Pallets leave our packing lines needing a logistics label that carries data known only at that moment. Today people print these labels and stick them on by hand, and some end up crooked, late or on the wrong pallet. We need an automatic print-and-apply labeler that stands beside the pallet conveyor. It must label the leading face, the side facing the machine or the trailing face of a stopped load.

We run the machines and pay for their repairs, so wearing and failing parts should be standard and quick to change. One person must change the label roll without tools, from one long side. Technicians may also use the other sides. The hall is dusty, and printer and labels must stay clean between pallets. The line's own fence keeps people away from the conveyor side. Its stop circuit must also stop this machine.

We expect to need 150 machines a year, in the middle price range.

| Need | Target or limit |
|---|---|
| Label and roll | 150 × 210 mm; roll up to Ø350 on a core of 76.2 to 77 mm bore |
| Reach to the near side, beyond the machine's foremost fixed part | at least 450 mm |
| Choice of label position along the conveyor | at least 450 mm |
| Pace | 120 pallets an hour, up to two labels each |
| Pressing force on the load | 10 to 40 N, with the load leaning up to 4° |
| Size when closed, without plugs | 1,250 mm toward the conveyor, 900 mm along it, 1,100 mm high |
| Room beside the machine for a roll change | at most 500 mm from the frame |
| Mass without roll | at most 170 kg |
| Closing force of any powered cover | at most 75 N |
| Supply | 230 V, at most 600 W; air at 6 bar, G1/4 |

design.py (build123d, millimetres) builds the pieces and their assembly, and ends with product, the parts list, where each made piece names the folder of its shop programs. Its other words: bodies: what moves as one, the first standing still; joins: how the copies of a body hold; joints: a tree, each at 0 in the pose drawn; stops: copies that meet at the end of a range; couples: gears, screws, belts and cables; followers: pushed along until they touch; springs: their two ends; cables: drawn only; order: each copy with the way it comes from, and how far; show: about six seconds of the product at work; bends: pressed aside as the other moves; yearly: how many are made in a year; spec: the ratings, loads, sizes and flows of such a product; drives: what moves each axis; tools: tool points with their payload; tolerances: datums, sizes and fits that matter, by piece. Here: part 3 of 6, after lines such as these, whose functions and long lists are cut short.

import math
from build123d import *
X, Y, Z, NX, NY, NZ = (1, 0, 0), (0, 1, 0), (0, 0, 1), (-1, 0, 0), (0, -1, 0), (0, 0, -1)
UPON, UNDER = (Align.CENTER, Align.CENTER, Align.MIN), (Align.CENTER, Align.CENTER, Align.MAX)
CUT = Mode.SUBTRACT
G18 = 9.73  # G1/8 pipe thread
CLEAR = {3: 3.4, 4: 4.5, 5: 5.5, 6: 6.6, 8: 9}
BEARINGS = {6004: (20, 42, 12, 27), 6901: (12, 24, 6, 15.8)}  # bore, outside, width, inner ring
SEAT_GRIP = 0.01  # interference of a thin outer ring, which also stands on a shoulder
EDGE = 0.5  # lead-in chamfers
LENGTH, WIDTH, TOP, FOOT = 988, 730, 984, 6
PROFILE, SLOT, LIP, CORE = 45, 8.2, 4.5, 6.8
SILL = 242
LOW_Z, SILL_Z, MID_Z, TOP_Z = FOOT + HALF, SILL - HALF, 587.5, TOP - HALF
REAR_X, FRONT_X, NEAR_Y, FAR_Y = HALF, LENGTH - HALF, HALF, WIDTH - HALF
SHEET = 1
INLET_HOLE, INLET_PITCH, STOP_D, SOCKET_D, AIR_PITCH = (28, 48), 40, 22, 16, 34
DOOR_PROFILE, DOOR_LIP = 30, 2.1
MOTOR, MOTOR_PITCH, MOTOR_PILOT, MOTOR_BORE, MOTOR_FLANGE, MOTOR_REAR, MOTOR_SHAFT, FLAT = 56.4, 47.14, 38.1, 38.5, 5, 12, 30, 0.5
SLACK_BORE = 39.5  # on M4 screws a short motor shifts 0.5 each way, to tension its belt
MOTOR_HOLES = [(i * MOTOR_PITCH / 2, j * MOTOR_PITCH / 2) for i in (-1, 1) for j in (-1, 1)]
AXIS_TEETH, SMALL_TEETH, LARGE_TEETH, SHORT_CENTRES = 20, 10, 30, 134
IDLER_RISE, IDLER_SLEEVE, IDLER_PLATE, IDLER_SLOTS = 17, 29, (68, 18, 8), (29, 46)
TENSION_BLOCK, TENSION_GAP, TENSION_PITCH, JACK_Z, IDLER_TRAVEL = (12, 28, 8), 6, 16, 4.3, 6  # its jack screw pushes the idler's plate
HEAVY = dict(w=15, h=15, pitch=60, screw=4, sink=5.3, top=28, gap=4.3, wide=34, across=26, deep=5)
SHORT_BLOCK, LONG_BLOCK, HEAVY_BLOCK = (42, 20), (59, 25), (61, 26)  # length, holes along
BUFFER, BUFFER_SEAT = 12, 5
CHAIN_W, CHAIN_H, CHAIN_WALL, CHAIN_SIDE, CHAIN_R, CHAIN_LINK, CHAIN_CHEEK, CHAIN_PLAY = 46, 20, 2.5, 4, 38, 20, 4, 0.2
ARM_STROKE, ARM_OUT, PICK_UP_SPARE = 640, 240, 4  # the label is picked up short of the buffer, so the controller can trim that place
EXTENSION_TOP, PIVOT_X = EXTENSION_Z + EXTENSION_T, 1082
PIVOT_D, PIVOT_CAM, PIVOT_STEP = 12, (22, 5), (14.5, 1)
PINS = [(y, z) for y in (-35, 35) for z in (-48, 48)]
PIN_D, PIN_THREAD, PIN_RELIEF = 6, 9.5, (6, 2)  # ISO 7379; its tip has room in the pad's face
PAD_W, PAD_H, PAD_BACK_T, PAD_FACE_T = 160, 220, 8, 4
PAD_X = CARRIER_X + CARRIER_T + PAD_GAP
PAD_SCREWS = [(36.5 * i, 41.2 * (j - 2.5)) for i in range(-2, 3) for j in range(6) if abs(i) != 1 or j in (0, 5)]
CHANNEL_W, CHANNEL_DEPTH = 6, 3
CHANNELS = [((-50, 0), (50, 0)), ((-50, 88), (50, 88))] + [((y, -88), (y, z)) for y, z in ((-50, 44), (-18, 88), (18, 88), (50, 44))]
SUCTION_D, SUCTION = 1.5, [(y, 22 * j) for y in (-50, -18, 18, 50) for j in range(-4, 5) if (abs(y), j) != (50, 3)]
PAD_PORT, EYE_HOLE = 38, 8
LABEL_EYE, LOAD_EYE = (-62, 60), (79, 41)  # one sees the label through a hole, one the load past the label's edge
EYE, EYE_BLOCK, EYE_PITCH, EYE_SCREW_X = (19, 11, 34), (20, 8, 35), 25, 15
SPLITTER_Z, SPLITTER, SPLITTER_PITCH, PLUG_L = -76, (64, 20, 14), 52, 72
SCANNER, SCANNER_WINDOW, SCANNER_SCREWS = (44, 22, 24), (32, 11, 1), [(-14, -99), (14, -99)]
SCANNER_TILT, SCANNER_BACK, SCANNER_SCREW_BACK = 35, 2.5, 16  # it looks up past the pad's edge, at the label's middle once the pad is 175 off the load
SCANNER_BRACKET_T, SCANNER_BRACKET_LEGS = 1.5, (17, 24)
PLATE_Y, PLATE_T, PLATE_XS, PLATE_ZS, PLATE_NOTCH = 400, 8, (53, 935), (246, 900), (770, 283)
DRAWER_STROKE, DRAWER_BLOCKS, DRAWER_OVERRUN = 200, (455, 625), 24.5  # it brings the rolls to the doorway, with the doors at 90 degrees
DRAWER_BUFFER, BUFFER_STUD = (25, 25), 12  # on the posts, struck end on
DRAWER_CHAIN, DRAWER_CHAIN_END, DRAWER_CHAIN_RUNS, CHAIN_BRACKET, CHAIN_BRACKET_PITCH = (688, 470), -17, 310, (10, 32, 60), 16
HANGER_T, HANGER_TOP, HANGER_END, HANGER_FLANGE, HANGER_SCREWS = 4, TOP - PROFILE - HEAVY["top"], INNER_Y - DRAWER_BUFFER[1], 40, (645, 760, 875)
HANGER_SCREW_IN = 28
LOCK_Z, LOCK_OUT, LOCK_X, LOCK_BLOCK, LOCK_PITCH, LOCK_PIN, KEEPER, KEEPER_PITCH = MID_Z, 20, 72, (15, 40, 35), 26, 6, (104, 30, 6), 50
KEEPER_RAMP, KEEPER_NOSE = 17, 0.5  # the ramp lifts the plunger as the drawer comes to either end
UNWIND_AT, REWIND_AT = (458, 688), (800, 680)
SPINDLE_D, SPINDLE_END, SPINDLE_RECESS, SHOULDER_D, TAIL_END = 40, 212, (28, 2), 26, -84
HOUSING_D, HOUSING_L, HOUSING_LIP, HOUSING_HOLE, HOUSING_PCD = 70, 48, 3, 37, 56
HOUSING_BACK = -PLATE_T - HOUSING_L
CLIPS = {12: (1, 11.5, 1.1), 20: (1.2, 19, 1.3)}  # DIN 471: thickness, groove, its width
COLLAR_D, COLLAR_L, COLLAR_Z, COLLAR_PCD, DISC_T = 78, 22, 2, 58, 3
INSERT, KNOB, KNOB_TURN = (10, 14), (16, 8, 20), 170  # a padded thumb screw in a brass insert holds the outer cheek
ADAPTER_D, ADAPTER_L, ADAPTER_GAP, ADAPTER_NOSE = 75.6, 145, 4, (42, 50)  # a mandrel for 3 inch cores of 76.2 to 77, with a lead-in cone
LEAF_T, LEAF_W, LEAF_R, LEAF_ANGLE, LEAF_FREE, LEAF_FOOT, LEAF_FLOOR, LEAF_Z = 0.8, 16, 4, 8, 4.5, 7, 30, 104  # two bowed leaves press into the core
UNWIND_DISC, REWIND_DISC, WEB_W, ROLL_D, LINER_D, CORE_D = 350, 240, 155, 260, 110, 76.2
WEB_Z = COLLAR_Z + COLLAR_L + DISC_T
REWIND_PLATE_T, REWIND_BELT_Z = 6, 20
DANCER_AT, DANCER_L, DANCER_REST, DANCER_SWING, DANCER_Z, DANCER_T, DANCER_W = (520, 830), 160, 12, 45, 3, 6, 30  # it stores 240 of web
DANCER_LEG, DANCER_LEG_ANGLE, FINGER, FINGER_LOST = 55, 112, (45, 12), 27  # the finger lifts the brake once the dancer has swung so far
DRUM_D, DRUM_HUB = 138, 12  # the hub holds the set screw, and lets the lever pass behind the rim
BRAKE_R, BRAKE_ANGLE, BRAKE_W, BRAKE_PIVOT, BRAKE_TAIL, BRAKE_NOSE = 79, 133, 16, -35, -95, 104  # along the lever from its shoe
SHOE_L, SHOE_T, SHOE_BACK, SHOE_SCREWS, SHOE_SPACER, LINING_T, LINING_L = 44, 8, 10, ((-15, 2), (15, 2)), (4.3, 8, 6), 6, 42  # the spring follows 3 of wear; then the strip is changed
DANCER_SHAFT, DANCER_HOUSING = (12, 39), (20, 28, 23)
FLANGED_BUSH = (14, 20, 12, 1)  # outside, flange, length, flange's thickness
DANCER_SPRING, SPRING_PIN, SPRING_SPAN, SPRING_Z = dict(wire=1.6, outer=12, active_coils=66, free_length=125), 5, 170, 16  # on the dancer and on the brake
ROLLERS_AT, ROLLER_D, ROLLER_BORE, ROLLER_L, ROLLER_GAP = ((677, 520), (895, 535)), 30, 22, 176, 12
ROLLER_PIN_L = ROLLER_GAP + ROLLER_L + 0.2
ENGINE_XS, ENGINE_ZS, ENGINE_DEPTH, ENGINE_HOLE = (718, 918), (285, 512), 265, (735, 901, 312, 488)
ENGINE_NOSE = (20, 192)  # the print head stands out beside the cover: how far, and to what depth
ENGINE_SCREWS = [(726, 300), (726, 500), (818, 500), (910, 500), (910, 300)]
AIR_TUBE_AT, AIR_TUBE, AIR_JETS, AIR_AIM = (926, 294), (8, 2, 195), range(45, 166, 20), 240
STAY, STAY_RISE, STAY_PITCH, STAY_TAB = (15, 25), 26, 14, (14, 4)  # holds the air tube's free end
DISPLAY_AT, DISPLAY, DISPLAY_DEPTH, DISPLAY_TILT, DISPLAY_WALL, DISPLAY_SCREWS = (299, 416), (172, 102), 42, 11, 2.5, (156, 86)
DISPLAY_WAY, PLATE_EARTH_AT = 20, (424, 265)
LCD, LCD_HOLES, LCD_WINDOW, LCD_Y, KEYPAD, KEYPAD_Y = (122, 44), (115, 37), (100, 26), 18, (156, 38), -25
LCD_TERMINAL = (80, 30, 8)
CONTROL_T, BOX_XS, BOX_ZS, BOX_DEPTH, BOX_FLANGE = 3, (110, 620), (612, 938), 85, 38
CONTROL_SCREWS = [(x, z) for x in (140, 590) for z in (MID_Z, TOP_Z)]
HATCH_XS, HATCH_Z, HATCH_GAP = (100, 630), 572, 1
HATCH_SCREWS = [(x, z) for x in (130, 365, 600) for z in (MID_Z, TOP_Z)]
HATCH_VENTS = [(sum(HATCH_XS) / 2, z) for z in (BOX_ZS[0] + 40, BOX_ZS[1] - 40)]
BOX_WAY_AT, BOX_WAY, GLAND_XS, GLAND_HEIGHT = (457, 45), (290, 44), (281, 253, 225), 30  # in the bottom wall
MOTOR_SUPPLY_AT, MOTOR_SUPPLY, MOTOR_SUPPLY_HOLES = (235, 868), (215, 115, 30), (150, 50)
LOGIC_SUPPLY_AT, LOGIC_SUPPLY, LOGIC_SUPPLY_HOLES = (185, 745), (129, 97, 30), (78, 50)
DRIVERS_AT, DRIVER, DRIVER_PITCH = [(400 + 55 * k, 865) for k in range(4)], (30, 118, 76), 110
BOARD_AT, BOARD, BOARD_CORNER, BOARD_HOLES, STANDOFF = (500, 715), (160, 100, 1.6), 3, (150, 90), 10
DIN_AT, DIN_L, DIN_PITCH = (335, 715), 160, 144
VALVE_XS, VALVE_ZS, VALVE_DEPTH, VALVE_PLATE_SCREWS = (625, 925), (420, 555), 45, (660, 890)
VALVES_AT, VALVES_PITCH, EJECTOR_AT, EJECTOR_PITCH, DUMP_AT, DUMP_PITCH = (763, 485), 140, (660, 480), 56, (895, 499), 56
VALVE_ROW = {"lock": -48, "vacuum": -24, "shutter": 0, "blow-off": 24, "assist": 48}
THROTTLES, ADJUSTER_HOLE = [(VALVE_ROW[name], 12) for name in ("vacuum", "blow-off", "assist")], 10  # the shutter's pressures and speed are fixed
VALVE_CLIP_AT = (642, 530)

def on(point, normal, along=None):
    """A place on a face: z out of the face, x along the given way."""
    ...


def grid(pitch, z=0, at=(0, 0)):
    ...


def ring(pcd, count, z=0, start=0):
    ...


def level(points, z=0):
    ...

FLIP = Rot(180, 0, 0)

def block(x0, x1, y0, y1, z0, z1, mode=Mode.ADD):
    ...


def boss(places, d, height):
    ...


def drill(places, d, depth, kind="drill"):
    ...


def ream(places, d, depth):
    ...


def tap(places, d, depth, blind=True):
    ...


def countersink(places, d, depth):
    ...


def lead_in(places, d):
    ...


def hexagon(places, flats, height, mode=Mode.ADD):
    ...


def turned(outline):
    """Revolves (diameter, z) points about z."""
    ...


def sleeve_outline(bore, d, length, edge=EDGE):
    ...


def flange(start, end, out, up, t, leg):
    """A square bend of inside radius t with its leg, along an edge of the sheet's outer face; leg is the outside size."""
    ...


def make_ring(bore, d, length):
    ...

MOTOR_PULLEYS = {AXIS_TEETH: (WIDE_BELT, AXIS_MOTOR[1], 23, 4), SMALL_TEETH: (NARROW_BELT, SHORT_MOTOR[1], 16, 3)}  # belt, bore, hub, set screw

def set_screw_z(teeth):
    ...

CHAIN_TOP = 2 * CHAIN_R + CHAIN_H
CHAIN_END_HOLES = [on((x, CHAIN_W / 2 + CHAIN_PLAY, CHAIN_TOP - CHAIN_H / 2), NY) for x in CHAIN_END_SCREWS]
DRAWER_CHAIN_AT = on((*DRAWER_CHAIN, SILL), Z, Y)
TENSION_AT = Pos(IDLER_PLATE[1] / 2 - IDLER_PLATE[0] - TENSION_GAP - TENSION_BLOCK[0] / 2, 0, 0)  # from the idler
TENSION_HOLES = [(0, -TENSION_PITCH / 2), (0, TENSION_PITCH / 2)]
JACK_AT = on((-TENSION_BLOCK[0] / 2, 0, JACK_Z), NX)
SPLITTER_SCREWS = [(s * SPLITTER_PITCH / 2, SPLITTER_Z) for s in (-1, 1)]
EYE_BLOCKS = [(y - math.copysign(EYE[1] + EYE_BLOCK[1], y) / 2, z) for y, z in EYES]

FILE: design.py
def pad_plate(thick):
    with BuildSketch(mode=Mode.PRIVATE) as outline:
        RectangleRounded(PAD_W, PAD_H, 3)
        SlotCenterPoint((PAD_W / 2 + 2, LOAD_EYE[1]), LOAD_EYE, EYE_HOLE, mode=CUT)
    extrude(outline.sketch, amount=thick)
    drill(level([LABEL_EYE], thick), EYE_HOLE, thick)

def make_pad_back():
    through = dict(depth=PAD_BACK_T, blind=False)
    with BuildPart() as back:
        pad_plate(PAD_BACK_T)
        with BuildSketch(Plane.XY.offset(PAD_BACK_T)):
            for a, b in CHANNELS:
                SlotCenterPoint(((a[0] + b[0]) / 2, (a[1] + b[1]) / 2), b, CHANNEL_W)
        extrude(amount=-CHANNEL_DEPTH, mode=CUT)
        tap(level(PAD_SCREWS + SCANNER_SCREWS + SPLITTER_SCREWS + EYE_BLOCKS, PAD_BACK_T), 3, **through)
        tap(level(PINS, PAD_BACK_T), 5, **through)
        tap([Pos(s * PAD_PORT, 0, PAD_BACK_T) for s in (-1, 1)], G18, **through)
    return back.part


def make_pad_face():
    with BuildPart() as face:
        pad_plate(PAD_FACE_T)
        countersink(level(PAD_SCREWS, PAD_FACE_T), 3, PAD_FACE_T)
        drill(level(SUCTION, PAD_FACE_T), SUCTION_D, PAD_FACE_T)
        drill([p * FLIP for p in level(PINS)], *PIN_RELIEF)
    return face.part


def eye_holes(side):
    return [on((side, s * EYE_PITCH / 2, -EYE_SCREW_X), X) for s in (-1, 1)]


def make_eye():
    """The optical sensor looks along z, toward the load."""
    depth, width, height = EYE
    with BuildPart() as eye:
        Box(width, height, depth, align=UNDER)
        chamfer(eye.edges().filter_by(Axis.X), 1.5)
        boss([on((0, -height / 2, -depth / 2), NY)], 8, 8)
        drill(eye_holes(width / 2), 3.2, width)
    return eye.part


def make_sensor_block():
    depth, width, height = EYE_BLOCK
    with BuildPart() as part:
        Box(width, height, depth, align=UNDER)
        drill([Pos()], CLEAR[3], depth)
        tap(eye_holes(width / 2), 3, width, blind=False)
    return part.part


def make_pad_plug():
    """M12, IEC 61076-2-101; it stands on the splitter's back."""
    with BuildPart() as plug:
        turned([(0, 6), (12, 6), (12, 0), (15, 0), (15, -10), (12, -10), (12, -22), (16, -22), (16, -34), (13, -38), (13, -56), (14, -56), (14, -68), (7, -PLUG_L), (0, -PLUG_L)])
        hexagon([Pos(0, 0, -6)], 17, -4)
        hexagon([Pos(0, 0, -56), Pos(0, 0, -63)], 16, -5)
    return plug.part


SPLITTER_SOCKET = Pos(0, SPLITTER_Z, -SPLITTER[2]) * FLIP


def make_splitter():
    with BuildPart() as splitter:
        with BuildSketch():
            with Locations((0, SPLITTER_Z)):
                RectangleRounded(SPLITTER[0], SPLITTER[1], 4)
        extrude(amount=-SPLITTER[2])
        drill(level(SPLITTER_SCREWS), CLEAR[3], SPLITTER[2])
        drill([SPLITTER_SOCKET], 12, 8)
    return splitter.part


SCANNER_AT = Pos(0, -PAD_H / 2, 0) * Rot(-SCANNER_TILT, 0, 0)  # on the pad's lower rear edge; z is the line of sight
SCANNER_HOLES = [on((x, 0, -SCANNER_SCREW_BACK), Y) for x, _ in SCANNER_SCREWS]


def make_scanner():
    width, height, depth = SCANNER
    with BuildPart() as scanner:
        block(-width / 2, width / 2, -height, 0, -SCANNER_BACK - depth, -SCANNER_BACK)
        fillet(scanner.edges().filter_by(Axis.X).group_by(Axis.Z)[0].sort_by(Axis.Y)[0], 8)
        with Locations((0, -height / 2, -SCANNER_BACK)):
            Box(*SCANNER_WINDOW, align=UNDER, mode=CUT)
        drill(SCANNER_HOLES, 3, 6)
    return scanner.part


def make_scanner_bracket():
    t, (upright, sloped) = SCANNER_BRACKET_T, SCANNER_BRACKET_LEGS
    corner = (t / 2 * math.tan(math.radians(90 - SCANNER_TILT) / 2) - PAD_H / 2, -t / 2)
    toe = (SCANNER_AT * Pos(0, t / 2, -sloped)).position
    with BuildPart() as bracket:
        with BuildSketch(Plane.YZ):
            with BuildLine():
                FilletPolyline((upright - PAD_H / 2, -t / 2), corner, (toe.Y, toe.Z), radius=1.5 * t)
            trace(line_width=t)
        extrude(amount=SCANNER[0] / 2, both=True)
        drill(level(SCANNER_SCREWS) + [SCANNER_AT * p * Pos(0, 0, t) for p in SCANNER_HOLES], CLEAR[3], t)
    return bracket.part


# Media drawer

HOUSING_SCREWS = ring(HOUSING_PCD, 4, start=45)
HANGER_XS = (PLATE_XS[0] + HANGER_SCREW_IN, PLATE_XS[1] - HANGER_SCREW_IN)
LOCK_SCREWS = [(LOCK_X - LOCK_BLOCK[0] / 2, LOCK_Z + s * LOCK_PITCH / 2) for s in (-1, 1)]
DANCER_ROLLER = Rot(0, 0, DANCER_REST) * Pos(DANCER_L, 0)
ROLLER_AT = tuple((Pos(*DANCER_AT) * DANCER_ROLLER).position)[:2]
DANCER_STOPS = [Pos(*DANCER_AT) * Rot(0, 0, turn) * Pos(DANCER_L / 2, s * (DANCER_W + BUFFER) / 2) for turn, s in ((DANCER_REST, 1), (DANCER_REST - DANCER_SWING, -1))]
DANCER_PIN = Rot(0, 0, DANCER_LEG_ANGLE) * Pos(DANCER_LEG, 0) * Rot(0, 0, 180 - DANCER_LEG_ANGLE)  # x runs along the spring
BRAKE_PIN = Pos(BRAKE_TAIL, 0) * Rot(0, 0, 90)
BRAKE_AT = Pos(*UNWIND_AT) * Rot(0, 0, BRAKE_ANGLE - 90) * Pos(0, BRAKE_R)  # the shoe's middle; x runs along the lever
PIVOTS_AT, SPRING_PINS = [Pos(*DANCER_AT), BRAKE_AT * Pos(BRAKE_PIVOT, 0)], [Pos(*DANCER_AT) * DANCER_PIN, BRAKE_AT * BRAKE_PIN]
SPRING_ANCHORS = [pin * Pos(SPRING_SPAN, 0) for pin in SPRING_PINS]
FINGER_RISE = -(BRAKE_W + FINGER[1]) / 2 - (BRAKE_AT.inverse() * Pos(*DANCER_AT)).position.Y  # across the lever, as the finger meets it
FINGER_TIP = Rot(0, 0, BRAKE_ANGLE + 90 + FINGER_LOST - math.degrees(math.asin(FINGER_RISE / FINGER[0]))) * Pos(FINGER[0], 0)
CHAIN_END_AT = DRAWER_CHAIN_AT * Pos(DRAWER_CHAIN_END, 0, 0)
CHAIN_BRACKET_AT = Pos(DRAWER_CHAIN[0] - CHAIN_W / 2 - CHAIN_PLAY - CHAIN_CHEEK - CHAIN_BRACKET[0] / 2, SILL + CHAIN_TOP - CHAIN_H + CHAIN_BRACKET[1] / 2, -PLATE_T)
CHAIN_BRACKET_HOLES = [(0, -CHAIN_BRACKET_PITCH / 2), (0, CHAIN_BRACKET_PITCH / 2)]
MEDIA = on((0, PLATE_Y, 0), NY)
STAY_L, STAY_SCREWS = AIR_TUBE[2] - PLATE_T, [(0, STAY_RISE + s * STAY_PITCH / 2) for s in (-1, 1)]
AIR_TUBE_SCREW = on((PLATE_XS[1], AIR_TUBE_AT[1], -PLATE_T / 2), X)


def behind(points):
    """Places on the media plate's back."""
    return [Pos(x, y, -PLATE_T) * FLIP for x, y in points]


def make_media_plate():
    (x0, x1), (y0, y1), through = PLATE_XS, PLATE_ZS, dict(depth=PLATE_T, blind=False)
    with BuildPart() as plate:
        with BuildSketch() as outline:
            Polygon((x0, y0), (PLATE_NOTCH[0], y0), PLATE_NOTCH, (x1, PLATE_NOTCH[1]), (x1, y1), (x0, y1), align=None)
            with Locations((ENGINE_HOLE[0], ENGINE_HOLE[2])):
                Rectangle(ENGINE_HOLE[1] - ENGINE_HOLE[0], ENGINE_HOLE[3] - ENGINE_HOLE[2], align=Align.MIN, mode=CUT)
            fillet(outline.vertices(), 4)
        extrude(amount=-PLATE_T)
        drill(level([UNWIND_AT, REWIND_AT]), HOUSING_HOLE, PLATE_T)
        drill(level([DISPLAY_AT]), DISPLAY_WAY, PLATE_T)  # for the display's cable
        drill(level([AIR_TUBE_AT]), AIR_TUBE[0] + 0.1, PLATE_T)
        ream(PIVOTS_AT, DANCER_HOUSING[0], PLATE_T)
        drill(SPRING_ANCHORS, SPRING_PIN, PLATE_T)
        drill(level(ENGINE_SCREWS + LOCK_SCREWS) + [Pos(*AIR_TUBE_AT) * p for p in level(STAY_SCREWS)], CLEAR[5], PLATE_T)
        drill(grid(DISPLAY_SCREWS, 0, DISPLAY_AT), CLEAR[3], PLATE_T)
        drill([Pos(*PLATE_EARTH_AT)], CLEAR[4], PLATE_T)
        countersink(behind(ROLLERS_AT), 6, PLATE_T)
        countersink([CHAIN_BRACKET_AT * p for p in level(CHAIN_BRACKET_HOLES, PLATE_T)], 4, PLATE_T)
        tap([Pos(*at) * p for at in (UNWIND_AT, REWIND_AT) for p in HOUSING_SCREWS], 5, **through)
        tap([Pos(x, y) for x in HANGER_XS for y in HANGER_SCREWS], 6, **through)
        tap(DANCER_STOPS, 4, **through)
        tap([AIR_TUBE_SCREW], 4, PLATE_XS[1] - AIR_TUBE_AT[0] - 3, blind=False)
    return plate.part


def make_chain_bracket():
    with BuildPart() as bracket:
        Box(*CHAIN_BRACKET, align=UNDER)
        tap(level(CHAIN_BRACKET_HOLES), 4, 9.5)
        tap([(MEDIA * CHAIN_BRACKET_AT).inverse() * CHAIN_END_AT * p * Pos(0, 0, -CHAIN_CHEEK) for p in CHAIN_END_HOLES], 3, CHAIN_BRACKET[0], blind=False)
    return bracket.part


HANGER_HOLES = [p for y in DRAWER_BLOCKS for p in grid((HEAVY["across"], HEAVY_BLOCK[1]), HANGER_TOP, (REAR_X - PLATE_XS[0], y))]
HANGER_Y = PLATE_Y + PLATE_T
HANGER_START = HANGER_Y + 3 * HANGER_T  # the top flange's ends strike the buffers
BUFFER_STANDOFF = HANGER_START - DRAWER_STROKE - PROFILE - DRAWER_BUFFER[1]


def make_rear_hanger():
    """x is from the media plate's edge; y and z are the cabinet's."""
    bend = 2 * HANGER_T
    front, top, low = HANGER_Y + bend, HANGER_TOP - bend, LOCK_Z + LOCK_BLOCK[1]
    with BuildPart() as hanger:
        with BuildSketch(Plane.YZ):
            Polygon((front, low), (front + 40, low), (HANGER_END, top - 50), (HANGER_END, top), (front, top), align=None)
        extrude(amount=HANGER_T)
        flange((HANGER_T, HANGER_START, top), (HANGER_T, HANGER_END, top), Z, NX, HANGER_T, PLATE_XS[0] + HANGER_T - 2)
        flange((0, front, low), (0, front, top - bend), NY, X, HANGER_T, HANGER_FLANGE)
        drill(HANGER_HOLES, CLEAR[4], HANGER_T)
        drill([on((HANGER_SCREW_IN, HANGER_Y, z), NY) for z in HANGER_SCREWS], CLEAR[6], HANGER_T)
    return hanger.part


def make_front_hanger():
    with BuildPart() as hanger:
        add(mirror(make_rear_hanger(), Plane.YZ, mode=Mode.PRIVATE))
    return hanger.part


def make_buffer_standoff():
    with BuildPart() as standoff:
        hexagon([Pos()], 17, BUFFER_STANDOFF)
        boss([FLIP], 6, BUFFER_STUD)
        drill([Pos(0, 0, BUFFER_STANDOFF)], 6, BUFFER_STUD + 3)
    return standoff.part


def make_lock_block():
    with BuildPart() as part:
        Box(*LOCK_BLOCK, align=UPON)
        tap([on((LOCK_BLOCK[0] / 2, 0, LOCK_OUT), X)], 12, LOCK_BLOCK[0], blind=False)
        tap([FLIP * Pos(0, s * LOCK_PITCH / 2, 0) for s in (-1, 1)], 5, 10)
    return part.part


def make_plunger_body():
    with BuildPart() as body:
        hexagon([Pos()], 14, 7)
        boss([FLIP], 12, 20)
        drill([Pos(0, 0, 7)], LOCK_PIN + 0.05, 27)
        drill([Pos(0, 0, -4)], 9, 2 + LOCK_PIN)
    return body.part


def make_plunger():
    with BuildPart() as plunger:
        turned([(0, -26), (LOCK_PIN - 1, -26), (LOCK_PIN, -25.5), (LOCK_PIN, -12), (8.8, -12), (8.8, -10), (LOCK_PIN, -10), (LOCK_PIN, 7.1), (14, 7.1), (14, 20), (25, 24), (25, 29), (19, 31), (0, 31)])
    return plunger.part


KEEPER_HOLES = [(-KEEPER_PITCH / 2, 0), (KEEPER_PITCH / 2, 0)]


def make_keeper():
    with BuildPart() as keeper:
        with BuildSketch():
            RectangleRounded(KEEPER[0], KEEPER[1], 4)
        extrude(amount=KEEPER[2])
        split(bisect_by=Plane(Pos(-KEEPER[0] / 2, 0, KEEPER_NOSE) * Rot(0, -KEEPER_RAMP, 0)), keep=Keep.BOTTOM)
        drill([Pos(0, 0, KEEPER[2])], LOCK_PIN + 0.4, KEEPER[2])
        countersink(level(KEEPER_HOLES, KEEPER[2]), 6, KEEPER[2])
    return keeper.part


JOURNAL, SEAT, SEAT_W, _ = BEARINGS[6004]
REEL_BEARINGS = (-PLATE_T - SEAT_W, HOUSING_BACK + HOUSING_LIP)
REEL_CLIP_Z, JOURNAL_END = REEL_BEARINGS[1] - CLIPS[JOURNAL][2], HOUSING_BACK - 1
SPINDLE_OUTLINE = [(PIVOT_D - 2 * EDGE, TAIL_END), (PIVOT_D, TAIL_END + EDGE), (PIVOT_D, JOURNAL_END), (JOURNAL - 2 * EDGE, JOURNAL_END), (JOURNAL, JOURNAL_END + EDGE), (JOURNAL, -PLATE_T),
                   (SHOULDER_D, -PLATE_T), (SHOULDER_D, COLLAR_Z), (SPINDLE_D - 2 * EDGE, COLLAR_Z), (SPINDLE_D, COLLAR_Z + EDGE)]
TAIL_FLAT, COLLAR_FLAT = (TAIL_END, TAIL_END + 22), (COLLAR_Z + 2, COLLAR_Z + COLLAR_L - 4)
ADAPTER_Z = WEB_Z + ADAPTER_GAP
LEAVES_AT = [on((0, s * LEAF_FLOOR, LEAF_Z), (0, s, 0), NZ) for s in (-1, 1)]  # at their screws, which go on into the spindle


def clip_groove(d, z):
    _, groove, width = CLIPS[d]
    add(Pos(0, 0, z) * make_ring(groove, d + 1, width), mode=CUT)


def make_reel_spindle():
    with BuildPart() as spindle:
        turned([(0, TAIL_END), *SPINDLE_OUTLINE, (SPINDLE_D, SPINDLE_END - 1), (SPINDLE_D - 2, SPINDLE_END), (0, SPINDLE_END)])
        clip_groove(JOURNAL, REEL_CLIP_Z)
        drill([Pos(0, 0, SPINDLE_END)], *SPINDLE_RECESS)
        block(PIVOT_D / 2 - FLAT, PIVOT_D, -PIVOT_D, PIVOT_D, *TAIL_FLAT, CUT)
        block(SPINDLE_D / 2 - FLAT, SPINDLE_D, -SPINDLE_D, SPINDLE_D, *COLLAR_FLAT, CUT)
        tap([Pos(0, 0, ADAPTER_Z) * p * Pos(0, 0, SPINDLE_D / 2 - LEAF_FLOOR) for p in LEAVES_AT], 4, 11)
    return spindle.part


HOUSING_BORE = [(SEAT + 2 * EDGE, HOUSING_L), (SEAT, HOUSING_L - EDGE), (SEAT, HOUSING_LIP), (HOUSING_HOLE, HOUSING_LIP), (HOUSING_HOLE, 0)]


def make_reel_housing():
    with BuildPart() as housing:
        turned([*HOUSING_BORE, *sleeve_outline(SEAT, HOUSING_D, HOUSING_L)[1:5]])
        drill([p * Pos(0, 0, HOUSING_L) for p in HOUSING_SCREWS], CLEAR[5], HOUSING_L)
    return housing.part


BEARING_SPACER_OUTLINE = sleeve_outline(HOUSING_HOLE, SEAT - 0.2, REEL_BEARINGS[0] - REEL_BEARINGS[1] - SEAT_W, 0.3)
COLLAR_OUTLINE = sleeve_outline(SPINDLE_D + 0.1, COLLAR_D, COLLAR_L, 1)
DRUM_OUTLINE = [*COLLAR_OUTLINE[:3], (COLLAR_D, DRUM_HUB), (DRUM_D - 2, DRUM_HUB), (DRUM_D, DRUM_HUB + 1), (DRUM_D, COLLAR_L - 1), (DRUM_D - 2, COLLAR_L), *COLLAR_OUTLINE[5:]]
ADAPTER_BORE, LEAF_GROOVE = SPINDLE_D + 0.2, LEAF_W + 0.5
ADAPTER_OUTLINE = [(ADAPTER_NOSE[0], ADAPTER_L), (ADAPTER_D, ADAPTER_L - ADAPTER_NOSE[1]), (ADAPTER_D, 1), (ADAPTER_D - 2, 0), (ADAPTER_BORE + 2, 0), (ADAPTER_BORE, 1), (ADAPTER_BORE, ADAPTER_L)]
ROLLER_SPACER_OUTLINE = sleeve_outline(BEARINGS[6901][0] + 0.1, 15.5, ROLLER_GAP, 0.3)
COLLAR_SCREWS = ring(COLLAR_PCD, 3, start=60)


def make_bearing_spacer():
    with BuildPart() as spacer:
        turned(BEARING_SPACER_OUTLINE)
    return spacer.part


def make_reel_collar():
    with BuildPart() as collar:
        turned(COLLAR_OUTLINE)
        tap([p * Pos(0, 0, COLLAR_L) for p in COLLAR_SCREWS], 4, 13.5)
        tap([on((COLLAR_D / 2, 0, COLLAR_L / 2), X)], INSERT[0], (COLLAR_D - SPINDLE_D) / 2 + 1, blind=False)
    return collar.part


def make_brake_drum():
    """The unwinder's inner collar."""
    with BuildPart() as drum:
        turned(DRUM_OUTLINE)
        tap([p * Pos(0, 0, COLLAR_L) for p in COLLAR_SCREWS], 4, 13.5)
        tap([on((COLLAR_D / 2, 0, DRUM_HUB / 2), X)], 6, (COLLAR_D - SPINDLE_D) / 2 + 1, blind=False)
    return drum.part


def make_insert():
    with BuildPart() as insert:
        boss([FLIP], *INSERT)
        drill([Pos()], 6, INSERT[1])
    return insert.part


def make_thumb_screw():
    d, height, length = KNOB
    with BuildPart() as screw:
        boss([Pos()], d, height)
        with Locations(*ring(d + 1, 12)):
            Cylinder(1.2, height, align=UPON, mode=CUT)
        boss([FLIP], 6, length - 2)
        boss([FLIP], 4.5, length)  # plastic pad
    return screw.part


def make_core_adapter():
    with BuildPart() as adapter:
        turned(ADAPTER_OUTLINE)
        for s in (-1, 1):
            block(-LEAF_GROOVE / 2, LEAF_GROOVE / 2, s * LEAF_FLOOR, s * ADAPTER_D, 0, ADAPTER_L, CUT)
        drill(LEAVES_AT, CLEAR[4], LEAF_FLOOR - ADAPTER_BORE / 2 + 1)
    return adapter.part


def make_core_leaf():
    """Drawn as the core holds it down, with its edges in the bore; its toe slides in the adapter's groove."""
    rise = math.sqrt(CORE_D ** 2 - LEAF_W ** 2) / 2 - LEAF_FLOOR - LEAF_T
    run = rise / math.tan(math.radians(LEAF_ANGLE))
    with BuildPart() as leaf:
        with BuildSketch(Plane.XZ):
            with BuildLine():
                FilletPolyline(*[(x, z + LEAF_T / 2) for x, z in ((-LEAF_FOOT, 0), (LEAF_FOOT, 0), (LEAF_FOOT + run, rise), (LEAF_FOOT + 2 * run, 0))], radius=LEAF_R + LEAF_T / 2)
            trace(line_width=LEAF_T)
        extrude(amount=LEAF_W / 2, both=True)
        drill([Pos(0, 0, LEAF_T)], CLEAR[4], LEAF_T)
    return leaf.part


def reel_disc(d):
    with BuildPart() as disc:
        boss([Pos()], d, DISC_T)
        drill([Pos(0, 0, DISC_T)], SPINDLE_D + 0.5, DISC_T)
        drill([p * Pos(0, 0, DISC_T) for p in COLLAR_SCREWS], CLEAR[4], DISC_T)
    return disc.part


def make_unwind_disc():
    return reel_disc(UNWIND_DISC)


def make_rewind_disc():
    return reel_disc(REWIND_DISC)


def make_rewind_plate():
    """About the motor's axis, x toward the spindle."""
    with BuildPart() as plate:
        with BuildSketch():
            with Locations((SHORT_CENTRES / 2, 0)):
                RectangleRounded(SHORT_CENTRES + HOUSING_D, HOUSING_D, 12)
        extrude(amount=REWIND_PLATE_T)
        drill([Pos(0, 0, REWIND_PLATE_T), Pos(SHORT_CENTRES, 0, REWIND_PLATE_T)], SLACK_BORE, REWIND_PLATE_T)
        tap(level(MOTOR_HOLES, REWIND_PLATE_T), 4, REWIND_PLATE_T, blind=False)
        drill([Pos(SHORT_CENTRES, 0, REWIND_PLATE_T) * p for p in HOUSING_SCREWS], CLEAR[5], REWIND_PLATE_T)
    return plate.part


def make_dancer_arm():
    with BuildPart() as arm:
        with BuildSketch() as outline:
            Circle(DANCER_W / 2 + 4)
            for end, width in ((DANCER_ROLLER, DANCER_W), (DANCER_PIN, BRAKE_W), (FINGER_TIP, FINGER[1])):
                SlotCenterPoint(end.position / 2, end.position, width)
            fillet([v for v in outline.vertices() if abs(Vector(v).length - DANCER_W / 2 - 4) < 0.01], 4)
        extrude(amount=DANCER_T)
        countersink([Pos(0, 0, DANCER_T), DANCER_ROLLER * FLIP], 6, DANCER_T)
        drill([DANCER_PIN * Pos(0, 0, DANCER_T)], SPRING_PIN, DANCER_T)
    return arm.part


def make_brake_lever():
    """About its shoe. Its spring holds the shoe on the drum until the dancer's finger lifts its nose."""
    with BuildPart() as lever:
        with BuildSketch():
            SlotCenterPoint(((BRAKE_TAIL + BRAKE_NOSE) / 2, 0), (BRAKE_NOSE, 0), BRAKE_W)
            with Locations((BRAKE_PIVOT, 0)):
                Circle(BRAKE_W / 2 + 4)
        extrude(amount=DANCER_T)
        countersink([Pos(BRAKE_PIVOT, 0, DANCER_T)], 6, DANCER_T)
        drill([BRAKE_PIN * Pos(0, 0, DANCER_T)], SPRING_PIN, DANCER_T)
        tap(level(SHOE_SCREWS, DANCER_T), 4, DANCER_T, blind=False)
    return lever.part


def make_brake_shoe():
    with BuildPart() as shoe:
        with BuildSketch():
            with Locations((0, SHOE_BACK)):
                RectangleRounded(SHOE_L, BRAKE_R / 2, 3, align=(Align.CENTER, Align.MAX))
            with Locations((0, -BRAKE_R)):
                Circle(DRUM_D / 2 + LINING_T, mode=CUT)
        extrude(amount=SHOE_T)
        countersink(level(SHOE_SCREWS, SHOE_T), 4, SHOE_T)
    return shoe.part


def make_brake_lining():
    """A straight strip, bent round the shoe."""
    half = BRAKE_R * math.tan(LINING_L / (DRUM_D + LINING_T))
    with BuildPart() as lining:
        with BuildSketch():
            with Locations((0, -BRAKE_R)):
                Circle(DRUM_D / 2 + LINING_T)
                Circle(DRUM_D / 2, mode=CUT)
                Polygon((0, 0), (half, BRAKE_R), (-half, BRAKE_R), align=None, mode=Mode.INTERSECT)
        extrude(amount=SHOE_T)
    return lining.part


DANCER_RUN, DANCER_GRIP = DANCER_SHAFT[0] - 0.08, 0.02
DANCER_HOUSING_END, DANCER_HOUSING_TOP = -PLATE_T - DANCER_HOUSING[2], DANCER_Z - 0.1 - FLANGED_BUSH[3]  # the bushes' flanges lie on these faces
DANCER_BUSH_END = DANCER_HOUSING_END - FLANGED_BUSH[3]
DANCER_CLIP_Z = DANCER_BUSH_END - CLIPS[DANCER_SHAFT[0]][2]
DANCER_SHAFT_END = DANCER_Z - DANCER_SHAFT[1]
DANCER_HOUSING_OUTLINE = [(DANCER_HOUSING[0] - 1, DANCER_HOUSING_TOP), (DANCER_HOUSING[0] + DANCER_GRIP, DANCER_HOUSING_TOP - 1), (DANCER_HOUSING[0] + DANCER_GRIP, -PLATE_T), (DANCER_HOUSING[1], -PLATE_T), (DANCER_HOUSING[1], DANCER_HOUSING_END)]


def make_dancer_shaft():
    with BuildPart() as shaft:
        turned([(0, DANCER_Z), (DANCER_RUN, DANCER_Z), (DANCER_RUN, DANCER_SHAFT_END + EDGE), (DANCER_RUN - 2 * EDGE, DANCER_SHAFT_END), (0, DANCER_SHAFT_END)])
        clip_groove(DANCER_SHAFT[0], DANCER_CLIP_Z)
        tap([Pos(0, 0, DANCER_Z)], 6, 12)
    return shaft.part


def make_dancer_housing():
    seat = FLANGED_BUSH[0]
    with BuildPart() as housing:
        turned([(seat, DANCER_HOUSING_TOP - EDGE), (seat + 2 * EDGE, DANCER_HOUSING_TOP), *DANCER_HOUSING_OUTLINE, (seat + 2 * EDGE, DANCER_HOUSING_END), (seat, DANCER_HOUSING_END + EDGE)])
    return housing.part


def make_flanged_bush():
    """About the face of its flange that lies on the housing."""
    outside, rim, length, thick = FLANGED_BUSH
    with BuildPart() as bush:
        turned([(DANCER_SHAFT[0], thick), (rim, thick), (rim, 0), (outside, 0), (outside, thick - length), (DANCER_SHAFT[0], thick - length)])
    return bush.part


def make_spring_pin(length):
    """The spring's hook lies in its neck, at z = 0."""
    with BuildPart() as pin:
        turned([(0, 4), (8, 4), (8, 1), (3, 1), (3, -1), (SPRING_PIN, -1), (SPRING_PIN, 4 - length), (0, 4 - length)])
    return pin.part


def make_dancer_spring():
    return make_ring(DANCER_SPRING["outer"] - 2 * DANCER_SPRING["wire"], DANCER_SPRING["outer"], SPRING_SPAN - SPRING_PIN)


def make_roller():
    _, seat, width, _ = BEARINGS[6901]
    with BuildPart() as roller:
        add(make_ring(ROLLER_BORE, ROLLER_D, ROLLER_L))
        drill([FLIP, Pos(0, 0, ROLLER_L)], seat - SEAT_GRIP, width)
        lead_in([FLIP, Pos(0, 0, ROLLER_L)], seat - SEAT_GRIP)
    return roller.part


ROLLER_PIN_SEAT, ROLLER_PIN_WAIST = ROLLER_GAP + BEARINGS[6901][2] + 1, BEARINGS[6901][0] - 0.5  # the first bearing passes the waist freely


def roller_pin_end(d, face, sign):
    return [(across, face + sign * z) for across, z in ((d - 2 * EDGE, 0), (d, EDGE), (d, ROLLER_PIN_SEAT), (ROLLER_PIN_WAIST, ROLLER_PIN_SEAT + 1.5))]


def make_roller_pin():
    d = BEARINGS[6901][0]
    with BuildPart() as pin:
        turned([(0, 0), *roller_pin_end(d, 0, 1), *roller_pin_end(d, ROLLER_PIN_L, -1)[::-1], (0, ROLLER_PIN_L)])
        tap([FLIP, Pos(0, 0, ROLLER_PIN_L)], 6, 12.5)
    return pin.part


def make_roller_spacer():
    with BuildPart() as spacer:
        turned(ROLLER_SPACER_OUTLINE)
    return spacer.part


def make_air_tube():
    """Its jets lay the label on the pad."""
    d, wall, length = AIR_TUBE
    with BuildPart() as tube:
        add(make_ring(d - 2 * wall, d, length))
        drill([on((d / 2, 0, z + PLATE_T), X) for z in AIR_JETS], 1, d / 2)
        tap([FLIP, Pos(0, 0, length)], 5, 8, blind=False)
    return tube.part


def make_air_stay():
    """About the air tube's axis."""
    with BuildPart() as stay:
        with Locations((0, STAY_RISE)):
            Box(*STAY, STAY_L, align=UPON)
        tap([p * FLIP for p in level(STAY_SCREWS)] + level(STAY_SCREWS, STAY_L), 5, 10)
    return stay.part


def make_stay_tab():
    width, thick = STAY_TAB
    with BuildPart() as tab:
        with BuildSketch():
            SlotCenterPoint((0, STAY_SCREWS[1][1] / 2), STAY_SCREWS[1], width)
        extrude(amount=thick)
        drill(level([(0, 0), *STAY_SCREWS], thick), CLEAR[5], thick)
    return tab.part


WEB_T = 0.16
WEB_IN_Y, LINER_OUT_X = ROLLERS_AT[0][1] - (ROLLER_D + WEB_T) / 2, ROLLERS_AT[1][0] + (ROLLER_D + WEB_T) / 2
ENGINE_DOOR = (ENGINE_XS[0] + 20, ENGINE_XS[1] - ENGINE_NOSE[0] - 20, ENGINE_ZS[0] + 34, ENGINE_ZS[1] - 36)


def make_engine():
    (x0, x1), (y0, y1), (a, b, c, d) = ENGINE_XS, ENGINE_ZS, ENGINE_HOLE
    with BuildPart() as engine:
        block(x0, x1, y0, y1, 0, ENGINE_NOSE[1])
        block(x0, x1 - ENGINE_NOSE[0], y0, y1, ENGINE_NOSE[1], ENGINE_DEPTH)  # cover
        fillet(engine.edges().filter_by(Axis.Z), 3)
        block(x0 - 73, x0, y0 + 34, y1 - 16, 0, 70)  # control panel
        boss([Pos(x0 - 46 + 20 * i, y0 + 126 + 22 * j, 70) for i in range(2) for j in range(4)], 12, 1.5)
        block(x0 - 58, x0 - 15, y0 + 44, y0 + 108, 69, 70, CUT)
        block(a + 4, b - 4, c + 4, d - 4, -175, 0)  # electronics
        with BuildSketch(Plane.XY.offset(ENGINE_DEPTH)):
            with Locations((ENGINE_DOOR[0], ENGINE_DOOR[2])):
                RectangleRounded(ENGINE_DOOR[1] - ENGINE_DOOR[0], ENGINE_DOOR[3] - ENGINE_DOOR[2], 12, align=Align.MIN)
        extrude(amount=-3, mode=CUT)
        block(x0, x0 + 20, WEB_IN_Y - WEB_T / 2, WEB_IN_Y + WEB_T / 2, WEB_Z, WEB_Z + WEB_W, CUT)
        block(LINER_OUT_X - WEB_T / 2, LINER_OUT_X + WEB_T / 2, y1 - 20, y1, WEB_Z, WEB_Z + WEB_W, CUT)
        drill([Pos(x, y) * FLIP for x, y in ENGINE_SCREWS], 5, 14)
    return engine.part


def make_engine_window():
    with BuildPart() as window:
        with BuildSketch(Plane.XY.offset(ENGINE_DEPTH - 3)):
            with Locations((ENGINE_DOOR[0] + 2, ENGINE_DOOR[2] + 2)):
                RectangleRounded(ENGINE_DOOR[1] - ENGINE_DOOR[0] - 4, ENGINE_DOOR[3] - ENGINE_DOOR[2] - 4, 10, align=Align.MIN)
        extrude(amount=2)
    return window.part


def make_engine_latch():
    middle = sum(ENGINE_ZS) / 2
    with BuildPart() as latch:
        block(ENGINE_XS[0] + 3, ENGINE_XS[0] + 18, middle - 9, middle + 9, ENGINE_DEPTH, ENGINE_DEPTH + 3)
    return latch.part


def make_peel_bar():
    peel = PIVOT_X - ARM_OUT + PICK_UP_SPARE + PAD_X + PAD_BACK_T + PAD_FACE_T + 1
    with BuildPart() as bar:
        with BuildSketch(Plane.XY.offset(WEB_Z - 8)):
            Polygon((peel, ENGINE_ZS[0]), (peel, ENGINE_ZS[0] - 5), (peel + 10, ENGINE_ZS[0]), align=None)
        extrude(amount=WEB_W + 16)
    return bar.part


def make_web(wheels, end):
    """Tape over wheels (x, y, radius, positive if it passes anticlockwise), on to a point."""
    wheels = [*wheels, (*end, 0)]

    def side(offset):
        points = []
        for (x0, y0, r0), (x1, y1, r1) in zip(wheels, wheels[1:]):
            heading = math.atan2(y1 - y0, x1 - x0) - math.asin((r1 - r0) / math.hypot(x1 - x0, y1 - y0))
            points += [(x + (r + offset) * math.sin(heading), y - (r + offset) * math.cos(heading)) for x, y, r in ((x0, y0, r0), (x1, y1, r1))]
        return points

    with BuildPart() as web:
        with BuildSketch(Plane.XY.offset(WEB_Z + 0.5)):
            with BuildLine():
                for offset in (-WEB_T / 2, WEB_T / 2):
                    points = side(offset)
                    for k, (_, _, r) in enumerate(wheels[:-1]):
                        Line(points[2 * k], points[2 * k + 1])
                        if k:
                            RadiusArc(points[2 * k - 1], points[2 * k], -r - offset)
                for k in (0, -1):
                    Line(side(-WEB_T / 2)[k], side(WEB_T / 2)[k])
            make_face()
        extrude(amount=WEB_W - 1, dir=Z)
    return web.part


def make_label_web():
    r = (ROLLER_D + WEB_T) / 2
    return make_web([(*UNWIND_AT, (ROLL_D + WEB_T) / 2), (*ROLLER_AT, -r), (*ROLLERS_AT[0], r)], (ENGINE_XS[0] + 20, WEB_IN_Y))


def make_liner_web():
    return make_web([(*REWIND_AT, -(LINER_D + WEB_T) / 2), (*ROLLERS_AT[1], -(ROLLER_D + WEB_T) / 2)], (LINER_OUT_X, ENGINE_ZS[1] - 20))


DISPLAY_FACE = Pos(0, 0, DISPLAY_DEPTH) * Rot(-DISPLAY_TILT, 0, 0)
LCD_BACK = 9
LCD_AT = DISPLAY_FACE * Pos(0, LCD_Y, -DISPLAY_WALL - LCD_BACK)
DISPLAY_PLUG_AT = on((0, -DISPLAY[1] / 2, 28), NY)

PILOT = 2.3  # for 2.9 tapping screws


def make_display_case():
    def wedge(wall):
        with BuildPart(mode=Mode.PRIVATE) as body:
            with BuildSketch():
                RectangleRounded(DISPLAY[0] - 2 * wall, DISPLAY[1] - 2 * wall, 7 - wall)
            extrude(amount=2 * DISPLAY_DEPTH)
            split(bisect_by=Plane(DISPLAY_FACE * Pos(0, 0, -wall)), keep=Keep.BOTTOM)
        return body.part

    with BuildPart() as case:
        add(wedge(0))
        fillet(case.faces().sort_by(Axis.Z)[-1].edges(), 2)
        add(wedge(DISPLAY_WALL), mode=CUT)
        for corner in grid(DISPLAY_SCREWS):
            boss([corner], 12, DISPLAY_DEPTH - corner.position.Y * math.tan(math.radians(DISPLAY_TILT)) - 2)
        drill([p * FLIP for p in grid(DISPLAY_SCREWS)], PILOT, 12)
        boss([LCD_AT * p for p in grid(LCD_HOLES)], 7, LCD_BACK + 1)
        drill([LCD_AT * p * FLIP for p in grid(LCD_HOLES)], PILOT, LCD_BACK)
        with Locations(DISPLAY_FACE * Pos(0, LCD_Y, 0)):
            Box(*LCD_WINDOW, DISPLAY_WALL, align=UNDER, mode=CUT)
        with Locations(DISPLAY_FACE * Pos(0, KEYPAD_Y, 0)):
            Box(20, 3, DISPLAY_WALL, align=UNDER, mode=CUT)  # the keypad's tail
        drill([DISPLAY_PLUG_AT], SOCKET_D + 0.4, DISPLAY_WALL)
    return case.part


def make_lcd():
    with BuildPart() as lcd:
        Box(*LCD, 1.6, align=UNDER)
        Box(LCD_WINDOW[0] + 6, LCD_WINDOW[1] + 8, LCD_BACK - 0.3, align=UPON)
        with Locations((0, 0, -1.6)):  # terminal board, with its plugs for RS-232, keys and service port
            Box(*LCD_TERMINAL, align=UNDER)
        drill(grid(LCD_HOLES), 3.2, 1.6)
    return lcd.part


def make_keypad():
    with BuildPart() as keypad:
        with BuildSketch():
            RectangleRounded(*KEYPAD, 4)
        extrude(amount=0.8)
        with BuildSketch(Plane.XY.offset(0.8)):
            with Locations((-20, 4), (0, 4), (20, 4)):
                RectangleRounded(11, 11, 2)
            with Locations((-60, 4), (60, 4)):
                RectangleRounded(16, 18, 2)
        extrude(amount=1)
    return keypad.part


# Controls: as seen through the far wall, y upward

def pair(at, pitch, z=0, upright=False):
    return [Pos(at[0] + s * pitch / 2 * (not upright), at[1] + s * pitch / 2 * upright, z) for s in (-1, 1)]


def hung_wall(xs, y, s, depth, reach):
    """A wall along the base's edge at y, and the flange by which it hangs on a rail."""
    t = CONTROL_T
    flange((xs[0], y - 2 * s * t, 0), (xs[1], y - 2 * s * t, 0), (0, s, 0), Z, t, depth - 2 * t)
    flange((xs[0], y - s * t, depth - 2 * t), (xs[1], y - s * t, depth - 2 * t), Z, (0, s, 0), t, reach + t)


EARTH_AT = (150, 640)
BOX_WAY_ON = on((BOX_WAY_AT[0], BOX_ZS[0], BOX_WAY_AT[1]), NY)
GLANDS_AT = [on((x, BOX_ZS[0], GLAND_HEIGHT), NY) for x in GLAND_XS]


def make_control_plate():
    (x0, x1), (y0, y1), t, bend = BOX_XS, BOX_ZS, CONTROL_T, 2 * CONTROL_T
    with BuildPart() as plate:
        block(x0 + bend, x1 - bend, y0 + bend, y1 - bend, 0, t)
        for y, s in ((y0, -1), (y1, 1)):
            hung_wall((x0 + bend + 1, x1 - bend - 1), y, s, BOX_DEPTH, BOX_FLANGE)
        for x, out in ((x0 + bend, NX), (x1 - bend, X)):
            flange((x, y0 + bend + 1, 0), (x, y1 - bend - 1, 0), out, Z, t, BOX_DEPTH + PROFILE - 2)
        with BuildSketch(BOX_WAY_ON):
            SlotOverall(*BOX_WAY)
        extrude(amount=-t, mode=CUT)
        drill(GLANDS_AT, SOCKET_D + 0.3, t)
        drill(level(CONTROL_SCREWS, BOX_DEPTH), CLEAR[6], t)
        drill(grid(MOTOR_SUPPLY_HOLES, t, MOTOR_SUPPLY_AT) + grid(LOGIC_SUPPLY_HOLES, t, LOGIC_SUPPLY_AT), CLEAR[4], t)
        tap(level([EARTH_AT], t) + pair(DIN_AT, DIN_PITCH, t) + [p for at in DRIVERS_AT for p in pair(at, DRIVER_PITCH, t, True)], 4, t, blind=False)
        tap(grid(BOARD_HOLES, t, BOARD_AT), 3, t, blind=False)
    return plate.part


def make_control_cover():
    """A vented hatch, flush in the far panel."""
    (x0, x1), y0 = HATCH_XS, HATCH_Z + HATCH_GAP
    with BuildPart() as cover:
        with BuildSketch():
            with Locations((x0 + HATCH_GAP, y0)):
                RectangleRounded(x1 - x0 - 2 * HATCH_GAP, TOP - y0, 2, align=Align.MIN)
            with Locations(*HATCH_VENTS):
                with GridLocations(110, 12, 4, 3):
                    SlotOverall(90, 4, mode=CUT)
        extrude(amount=SHEET)
        drill(level(HATCH_SCREWS, SHEET), CLEAR[6], SHEET)
    return cover.part


def make_filter_mat(size):
    with BuildPart() as mat:
        Box(*size, align=UPON)
    return mat.part


def make_supply(size, holes):
    length, width, height = size
    with BuildPart() as supply:
        Box(*size, align=UPON)
        block(length / 2 - 14, length / 2, 6 - width / 2, width / 2 - 6, 16, height, CUT)
        boss([Pos(length / 2 - 7, 9.5 * k, 16) for k in range(-3, 4)], 6, 2)  # terminals
        with Locations((-10, 0, height)):
            with GridLocations(10, 1, int(length // 14), 1):
                Box(4, width - 24, 1, align=UNDER, mode=CUT)
        drill([p * FLIP for p in grid(holes)], 4, 6)
    return supply.part


def make_driver():
    width, length, height = DRIVER
    with BuildPart() as driver:
        Box(width, length, 3, align=UPON)
        Box(width, length - 20, height - 10, align=UPON)
        for y in (-24, 24):  # plugs for motor and signals
            block(-5, 5, y - 16, y + 16, height - 10, height)
        for x in (-width / 2, width / 2):
            with Locations((x, 0, height / 2)):
                with GridLocations(1, 8, 1, 10):
                    Box(6, 4, height - 30, mode=CUT)
        drill(pair((0, 0), DRIVER_PITCH, 3, True), CLEAR[4], 3)
    return driver.part


def make_controller_board():
    with BuildPart() as board:
        with BuildSketch():
            RectangleRounded(BOARD[0], BOARD[1], BOARD_CORNER)
        extrude(amount=BOARD[2])
        drill(grid(BOARD_HOLES, BOARD[2]), 3.2, BOARD[2])
    return board.part


def make_standoff():
    with BuildPart() as standoff:
        hexagon([Pos()], 5.5, STANDOFF)
        boss([FLIP], 3, CONTROL_T)
        drill([Pos(0, 0, STANDOFF)], 3, 7)
    return standoff.part


def make_din_rail():
    with BuildPart() as rail:  # EN 60715, 35 x 7.5
        with BuildSketch(Plane.YZ):
            side = [(13.5, 0), (13.5, 6.5), (17.5, 6.5), (17.5, 7.5), (12.5, 7.5), (12.5, 1)]
            Polygon(*side, *[(-y, z) for y, z in side[::-1]], align=None)
        extrude(amount=DIN_L / 2, both=True)
        drill(pair((0, 0), DIN_PITCH, 1), CLEAR[4], 1)
    return rail.part


def make_din_module(width, length, height, poles):
    with BuildPart() as module:
        block(-width / 2, width / 2, -length / 2, length / 2, 4, height - 18)
        block(-width / 2, width / 2, 14 - length / 2, length / 2 - 14, 4, height)
        block(-width, width, -17.5, 17.5, 6.5, 7.5, CUT)
        block(-width, width, -16.9, 16.9, 4, 6.5, CUT)
        drill([Pos(width * ((k + 0.5) / poles - 0.5), s * (length / 2 - 7), height - 18) for k in range(poles) for s in (-1, 1)], 4, 4)
    return module.part


def make_earth_lug():
    with BuildPart() as lug:
        boss([Pos()], 9, 0.8)
        block(3, 16, -2.5, 2.5, 0, 0.8)
        boss([on((8, 0, 2.5), X)], 5, 8)
        drill([Pos(0, 0, 0.8)], 4.3, 0.8)
    return lug.part


VALVE_HOLES = pair(VALVES_AT, VALVES_PITCH, CONTROL_T) + pair(EJECTOR_AT, EJECTOR_PITCH, CONTROL_T, True) + pair(DUMP_AT, DUMP_PITCH, CONTROL_T, True)


def make_valve_plate():
    with BuildPart() as plate:
        block(*VALVE_XS, VALVE_ZS[0], VALVE_ZS[1] - 2 * CONTROL_T, 0, CONTROL_T)
        hung_wall(VALVE_XS, VALVE_ZS[1], 1, VALVE_DEPTH, MID_Z + 15 - VALVE_ZS[1])
        drill([Pos(x, MID_Z, VALVE_DEPTH) for x in VALVE_PLATE_SCREWS], CLEAR[6], CONTROL_T)
        tap(VALVE_HOLES, 4, CONTROL_T, blind=False)
        tap(level([VALVE_CLIP_AT], CONTROL_T), 3, CONTROL_T, blind=False)
    return plate.part


def make_valves():
    with BuildPart() as valves:
        Box(VALVES_PITCH + 14, 56, 20, align=UPON)
        boss([on((VALVES_PITCH / 2 + 7, 14, 10), X)], 14, 14)  # inlet
        boss([on((-VALVES_PITCH / 2, 28, 10), Y)], 14, 30)  # pressure switch
        for x in VALVE_ROW.values():
            block(x - 9, x + 9, -34, 28, 20, 46)
            block(x - 10, x + 10, 28, 58, 20, 50)
            boss([on((x, -34, 39), NY)], 12, 10)
        boss([on((VALVE_ROW["shutter"], -34, 26), NY)], 12, 10)
        block(VALVE_ROW["shutter"] - 10, VALVE_ROW["shutter"] + 10, 28, 58, 50, 70)  # the 5/3 valve's second coil
        boss(level([(VALVE_ROW["shutter"], y) for y in (-14, 12)], 46), 14, 20)  # its two sealed regulators
        boss(level(THROTTLES, 46), 8, 9)
        drill(pair((0, 0), VALVES_PITCH, 20), CLEAR[4], 20)
    return valves.part


def make_dump_valve():
    with BuildPart() as valve:
        Box(26, DUMP_PITCH + 14, 20, align=UPON)
        block(-11, 11, -18, 18, 20, 62)  # solenoid and soft-start stage
        boss([on((s * 13, 0, 10), (s, 0, 0)) for s in (-1, 1)], 14, 10)
        boss([on((0, -DUMP_PITCH / 2 - 7, 10), NY)], 14, 26)  # silencer
        drill(pair((0, 0), DUMP_PITCH, 20, True), CLEAR[4], 20)
    return valve.part


def make_ejector():
    with BuildPart() as ejector:
        Box(20, EJECTOR_PITCH + 14, 20, align=UPON)
        boss([on((0, s * (EJECTOR_PITCH / 2 + 7), 10), (0, s, 0)) for s in (-1, 1)], 14, 14)
        boss([Pos(0, 0, 20)], 16, 34)  # silencer
        drill(pair((0, 0), EJECTOR_PITCH, 20, True), CLEAR[4], 20)
    return ejector.part


# Places and order of assembly

PLACES, BODIES, JOINS = {}, {"frame": []}, []
SCREW_KINDS = {"cap": ("Cap screw M", "ISO4762 M"), "button": ("Button screw M", "ISO7380 M"), "sunk": ("Countersunk screw M", "ISO10642 M"),
               "set": ("Set screw M", "ISO4026 M"), "tapping": ("Tapping screw ", "TAPPING ")}
SCREWS = {}


def xyz(place, point=(0, 0, 0)):
    return [round(v, 3) for v in (place * Pos(point)).position]


def heading(place, direction=Z):
    return [round(v, 6) for v in (place * Pos(direction)).position - place.position]


def join(how, *pairs):
    JOINS.extend([a, b, how] for a, b in pairs)


class Stage:
    """A stretch of the assembly. It sets copies in their places, given from its origin, and notes the way each comes in."""

    def __init__(self, body="frame", origin=Pos()):
        self.body, self.origin, self.steps = body, origin, []

    def within(self, place, body=None):
        """The same stretch, seen from another origin."""
        stage = Stage(body or self.body, self.origin * place)
        stage.steps = self.steps
        return stage

    def aside(self, body=None):
        return Stage(body or self.body, self.origin)

    def copy(self, name, place=Pos(), body=None):
        PLACES.setdefault(name, []).append(self.origin * place)
        BODIES.setdefault(body or self.body, []).append(f"{name}-{len(PLACES[name])}")
        return BODIES[body or self.body][-1]

    def step(self, copies, way=Z, travel=50):
        if isinstance(way, str):
            self.steps.append({"put": copies, "in_place": way})
        elif isinstance(way, list):
            self.steps.append({"put": copies, "path": [heading(self.origin, move) for move in way]})
        else:
            self.steps.append({"put": copies, "from": heading(self.origin, way), "travel": travel})
        return copies

    def put(self, name, place=Pos(), way=Z, travel=50, body=None):
        return self.step([self.copy(name, place, body)], way, travel)[0]

    def each(self, name, places, travel=50, body=None):
        """Copies that come in along their own z."""
        copies, ways = [self.copy(name, place, body) for place in places], [tuple(heading(place)) for place in places]
        for way in dict.fromkeys(ways):
            self.step([copy for copy, own in zip(copies, ways) if own == way], way, travel)
        return copies

    def group(self, name, stage, way=Z, travel=50):
        self.steps.append({"group": name, "steps": stage.steps})
        self.step(["@" + name], way, travel)

    def screws(self, head, d, length, places, travel=0):
        name, standard = (f"{word}{d}x{length}" for word in SCREW_KINDS[head])
        SCREWS[name] = standard
        return self.each(name, places, travel or length + 12)

    def locked(self, head, d, length, places, into, travel=0):
        """Screws set with threadlocker, which also seals a plug."""
        join("glue", *[(screw, into) for screw in self.screws(head, d, length, places, travel)])

    def slot_nuts(self, d, places, profile=PROFILE):
        """Places lie on the profile's face, with x along the slot."""
        for place in places:
            seat = place * Pos(0, 0, -(LIP if profile == PROFILE else DOOR_LIP))
            self.each(f"Hammer nut M{d}" if profile == PROFILE else f"Door hammer nut M{d}", [seat], 20)
            self.steps[-1]["turn"] = {"at": xyz(self.origin * seat), "axis": heading(self.origin * seat), "angle": 90}

    def bearing(self, size, place, inner, outer, way, travel=70):
        rings = [self.copy(f"Bearing {size} inner ring", place, inner), self.copy(f"Bearing {size} outer ring", place, outer)]
        return self.step(rings, way, travel)

    def fittings(self, thread, places):
        self.each("Push-in fitting " + ("G18" if thread == G18 else "M5"), places, 25)


def lifted(places, height):
    return [place * Pos(0, 0, height) for place in places]


def panel(stage, name, place, way, holes, travel=60):
    stage.slot_nuts(6, holes)
    stage.put(name, place, way, travel)
    stage.screws("button", 6, 10, lifted(holes, SHEET))


def bolted_bar(stage, name, place, length, lip, way, travel):
    """A profile with a central bolt in each end, whose heads slide along the uprights' slots."""
    bar = stage.aside().within(place)
    copy = bar.put(name)
    bar.screws("button", 8, 20, [FLIP * Pos(0, 0, lip), Pos(0, 0, length + lip)])
    stage.group(copy.lower() + " with its bolts", bar, way, travel)


def motor(stage, kind, teeth, belt_at, angle, rotor):
    """A motor, its face at the stage's origin, with its pulley in the belt's plane."""
    unit, spin = stage.aside(), Rot(0, 0, angle)
    turn = belt_at * spin
    case = [unit.copy(f"{kind} motor{part}") for part in (" flange", "", " end")]
    shaft = unit.step([*case, unit.copy(f"{kind} motor shaft", spin, rotor)])[-1]
    pulley = unit.put(f"Pulley {teeth}", turn, body=rotor)
    _, bore, _, d = MOTOR_PULLEYS[teeth]
    unit.within(turn, rotor).locked("set", d, d + 2, [on((bore / 2 - FLAT + d + 2, 0, set_screw_z(teeth)), X)], pulley)
    stage.group(rotor + " and motor", unit, NZ, 60)
    return dict(by=[case[0], shaft], pulley=pulley, at=xyz(stage.origin * turn), axis=heading(stage.origin))


MOTOR_SCREWS = [p * FLIP for p in level(MOTOR_HOLES, -MOTOR_FLANGE)]


def idler(stage, turn, body):
    """The idler's plate lies at the stage's origin."""
    thick, jack = IDLER_PLATE[2], 25
    plate = stage.put("Idler plate", travel=20)
    tension = stage.within(TENSION_AT)
    tension.put("Tension block", travel=20)
    tension.screws("sunk", 4, 16, level(TENSION_HOLES, TENSION_BLOCK[2]))
    screw = tension.aside().within(JACK_AT)
    screw.screws("cap", 4, jack, [Pos(0, 0, jack - TENSION_BLOCK[0] - TENSION_GAP)])
    screw.put("Nut M4", way=NZ, travel=jack)
    tension.group(body + " jack screw with its lock nut", screw, NX, jack)
    stage.screws("cap", 5, 16, [Pos(-s, 0, thick) for s in IDLER_SLOTS])
    middle, unit = Pos(0, 0, thick + IDLER_RISE), stage.aside()
    pulley = unit.step([unit.copy("Idler sleeve", middle), unit.copy("Idler", middle * Rot(0, 0, turn), body)])[1]
    unit.locked("cap", 6, 35, [Pos(0, 0, thick + IDLER_SLEEVE)], plate)
    stage.group(body + " on its screw", unit, Z, 10)
    return dict(pulley=pulley, at=xyz(stage.origin * middle), axis=heading(stage.origin))
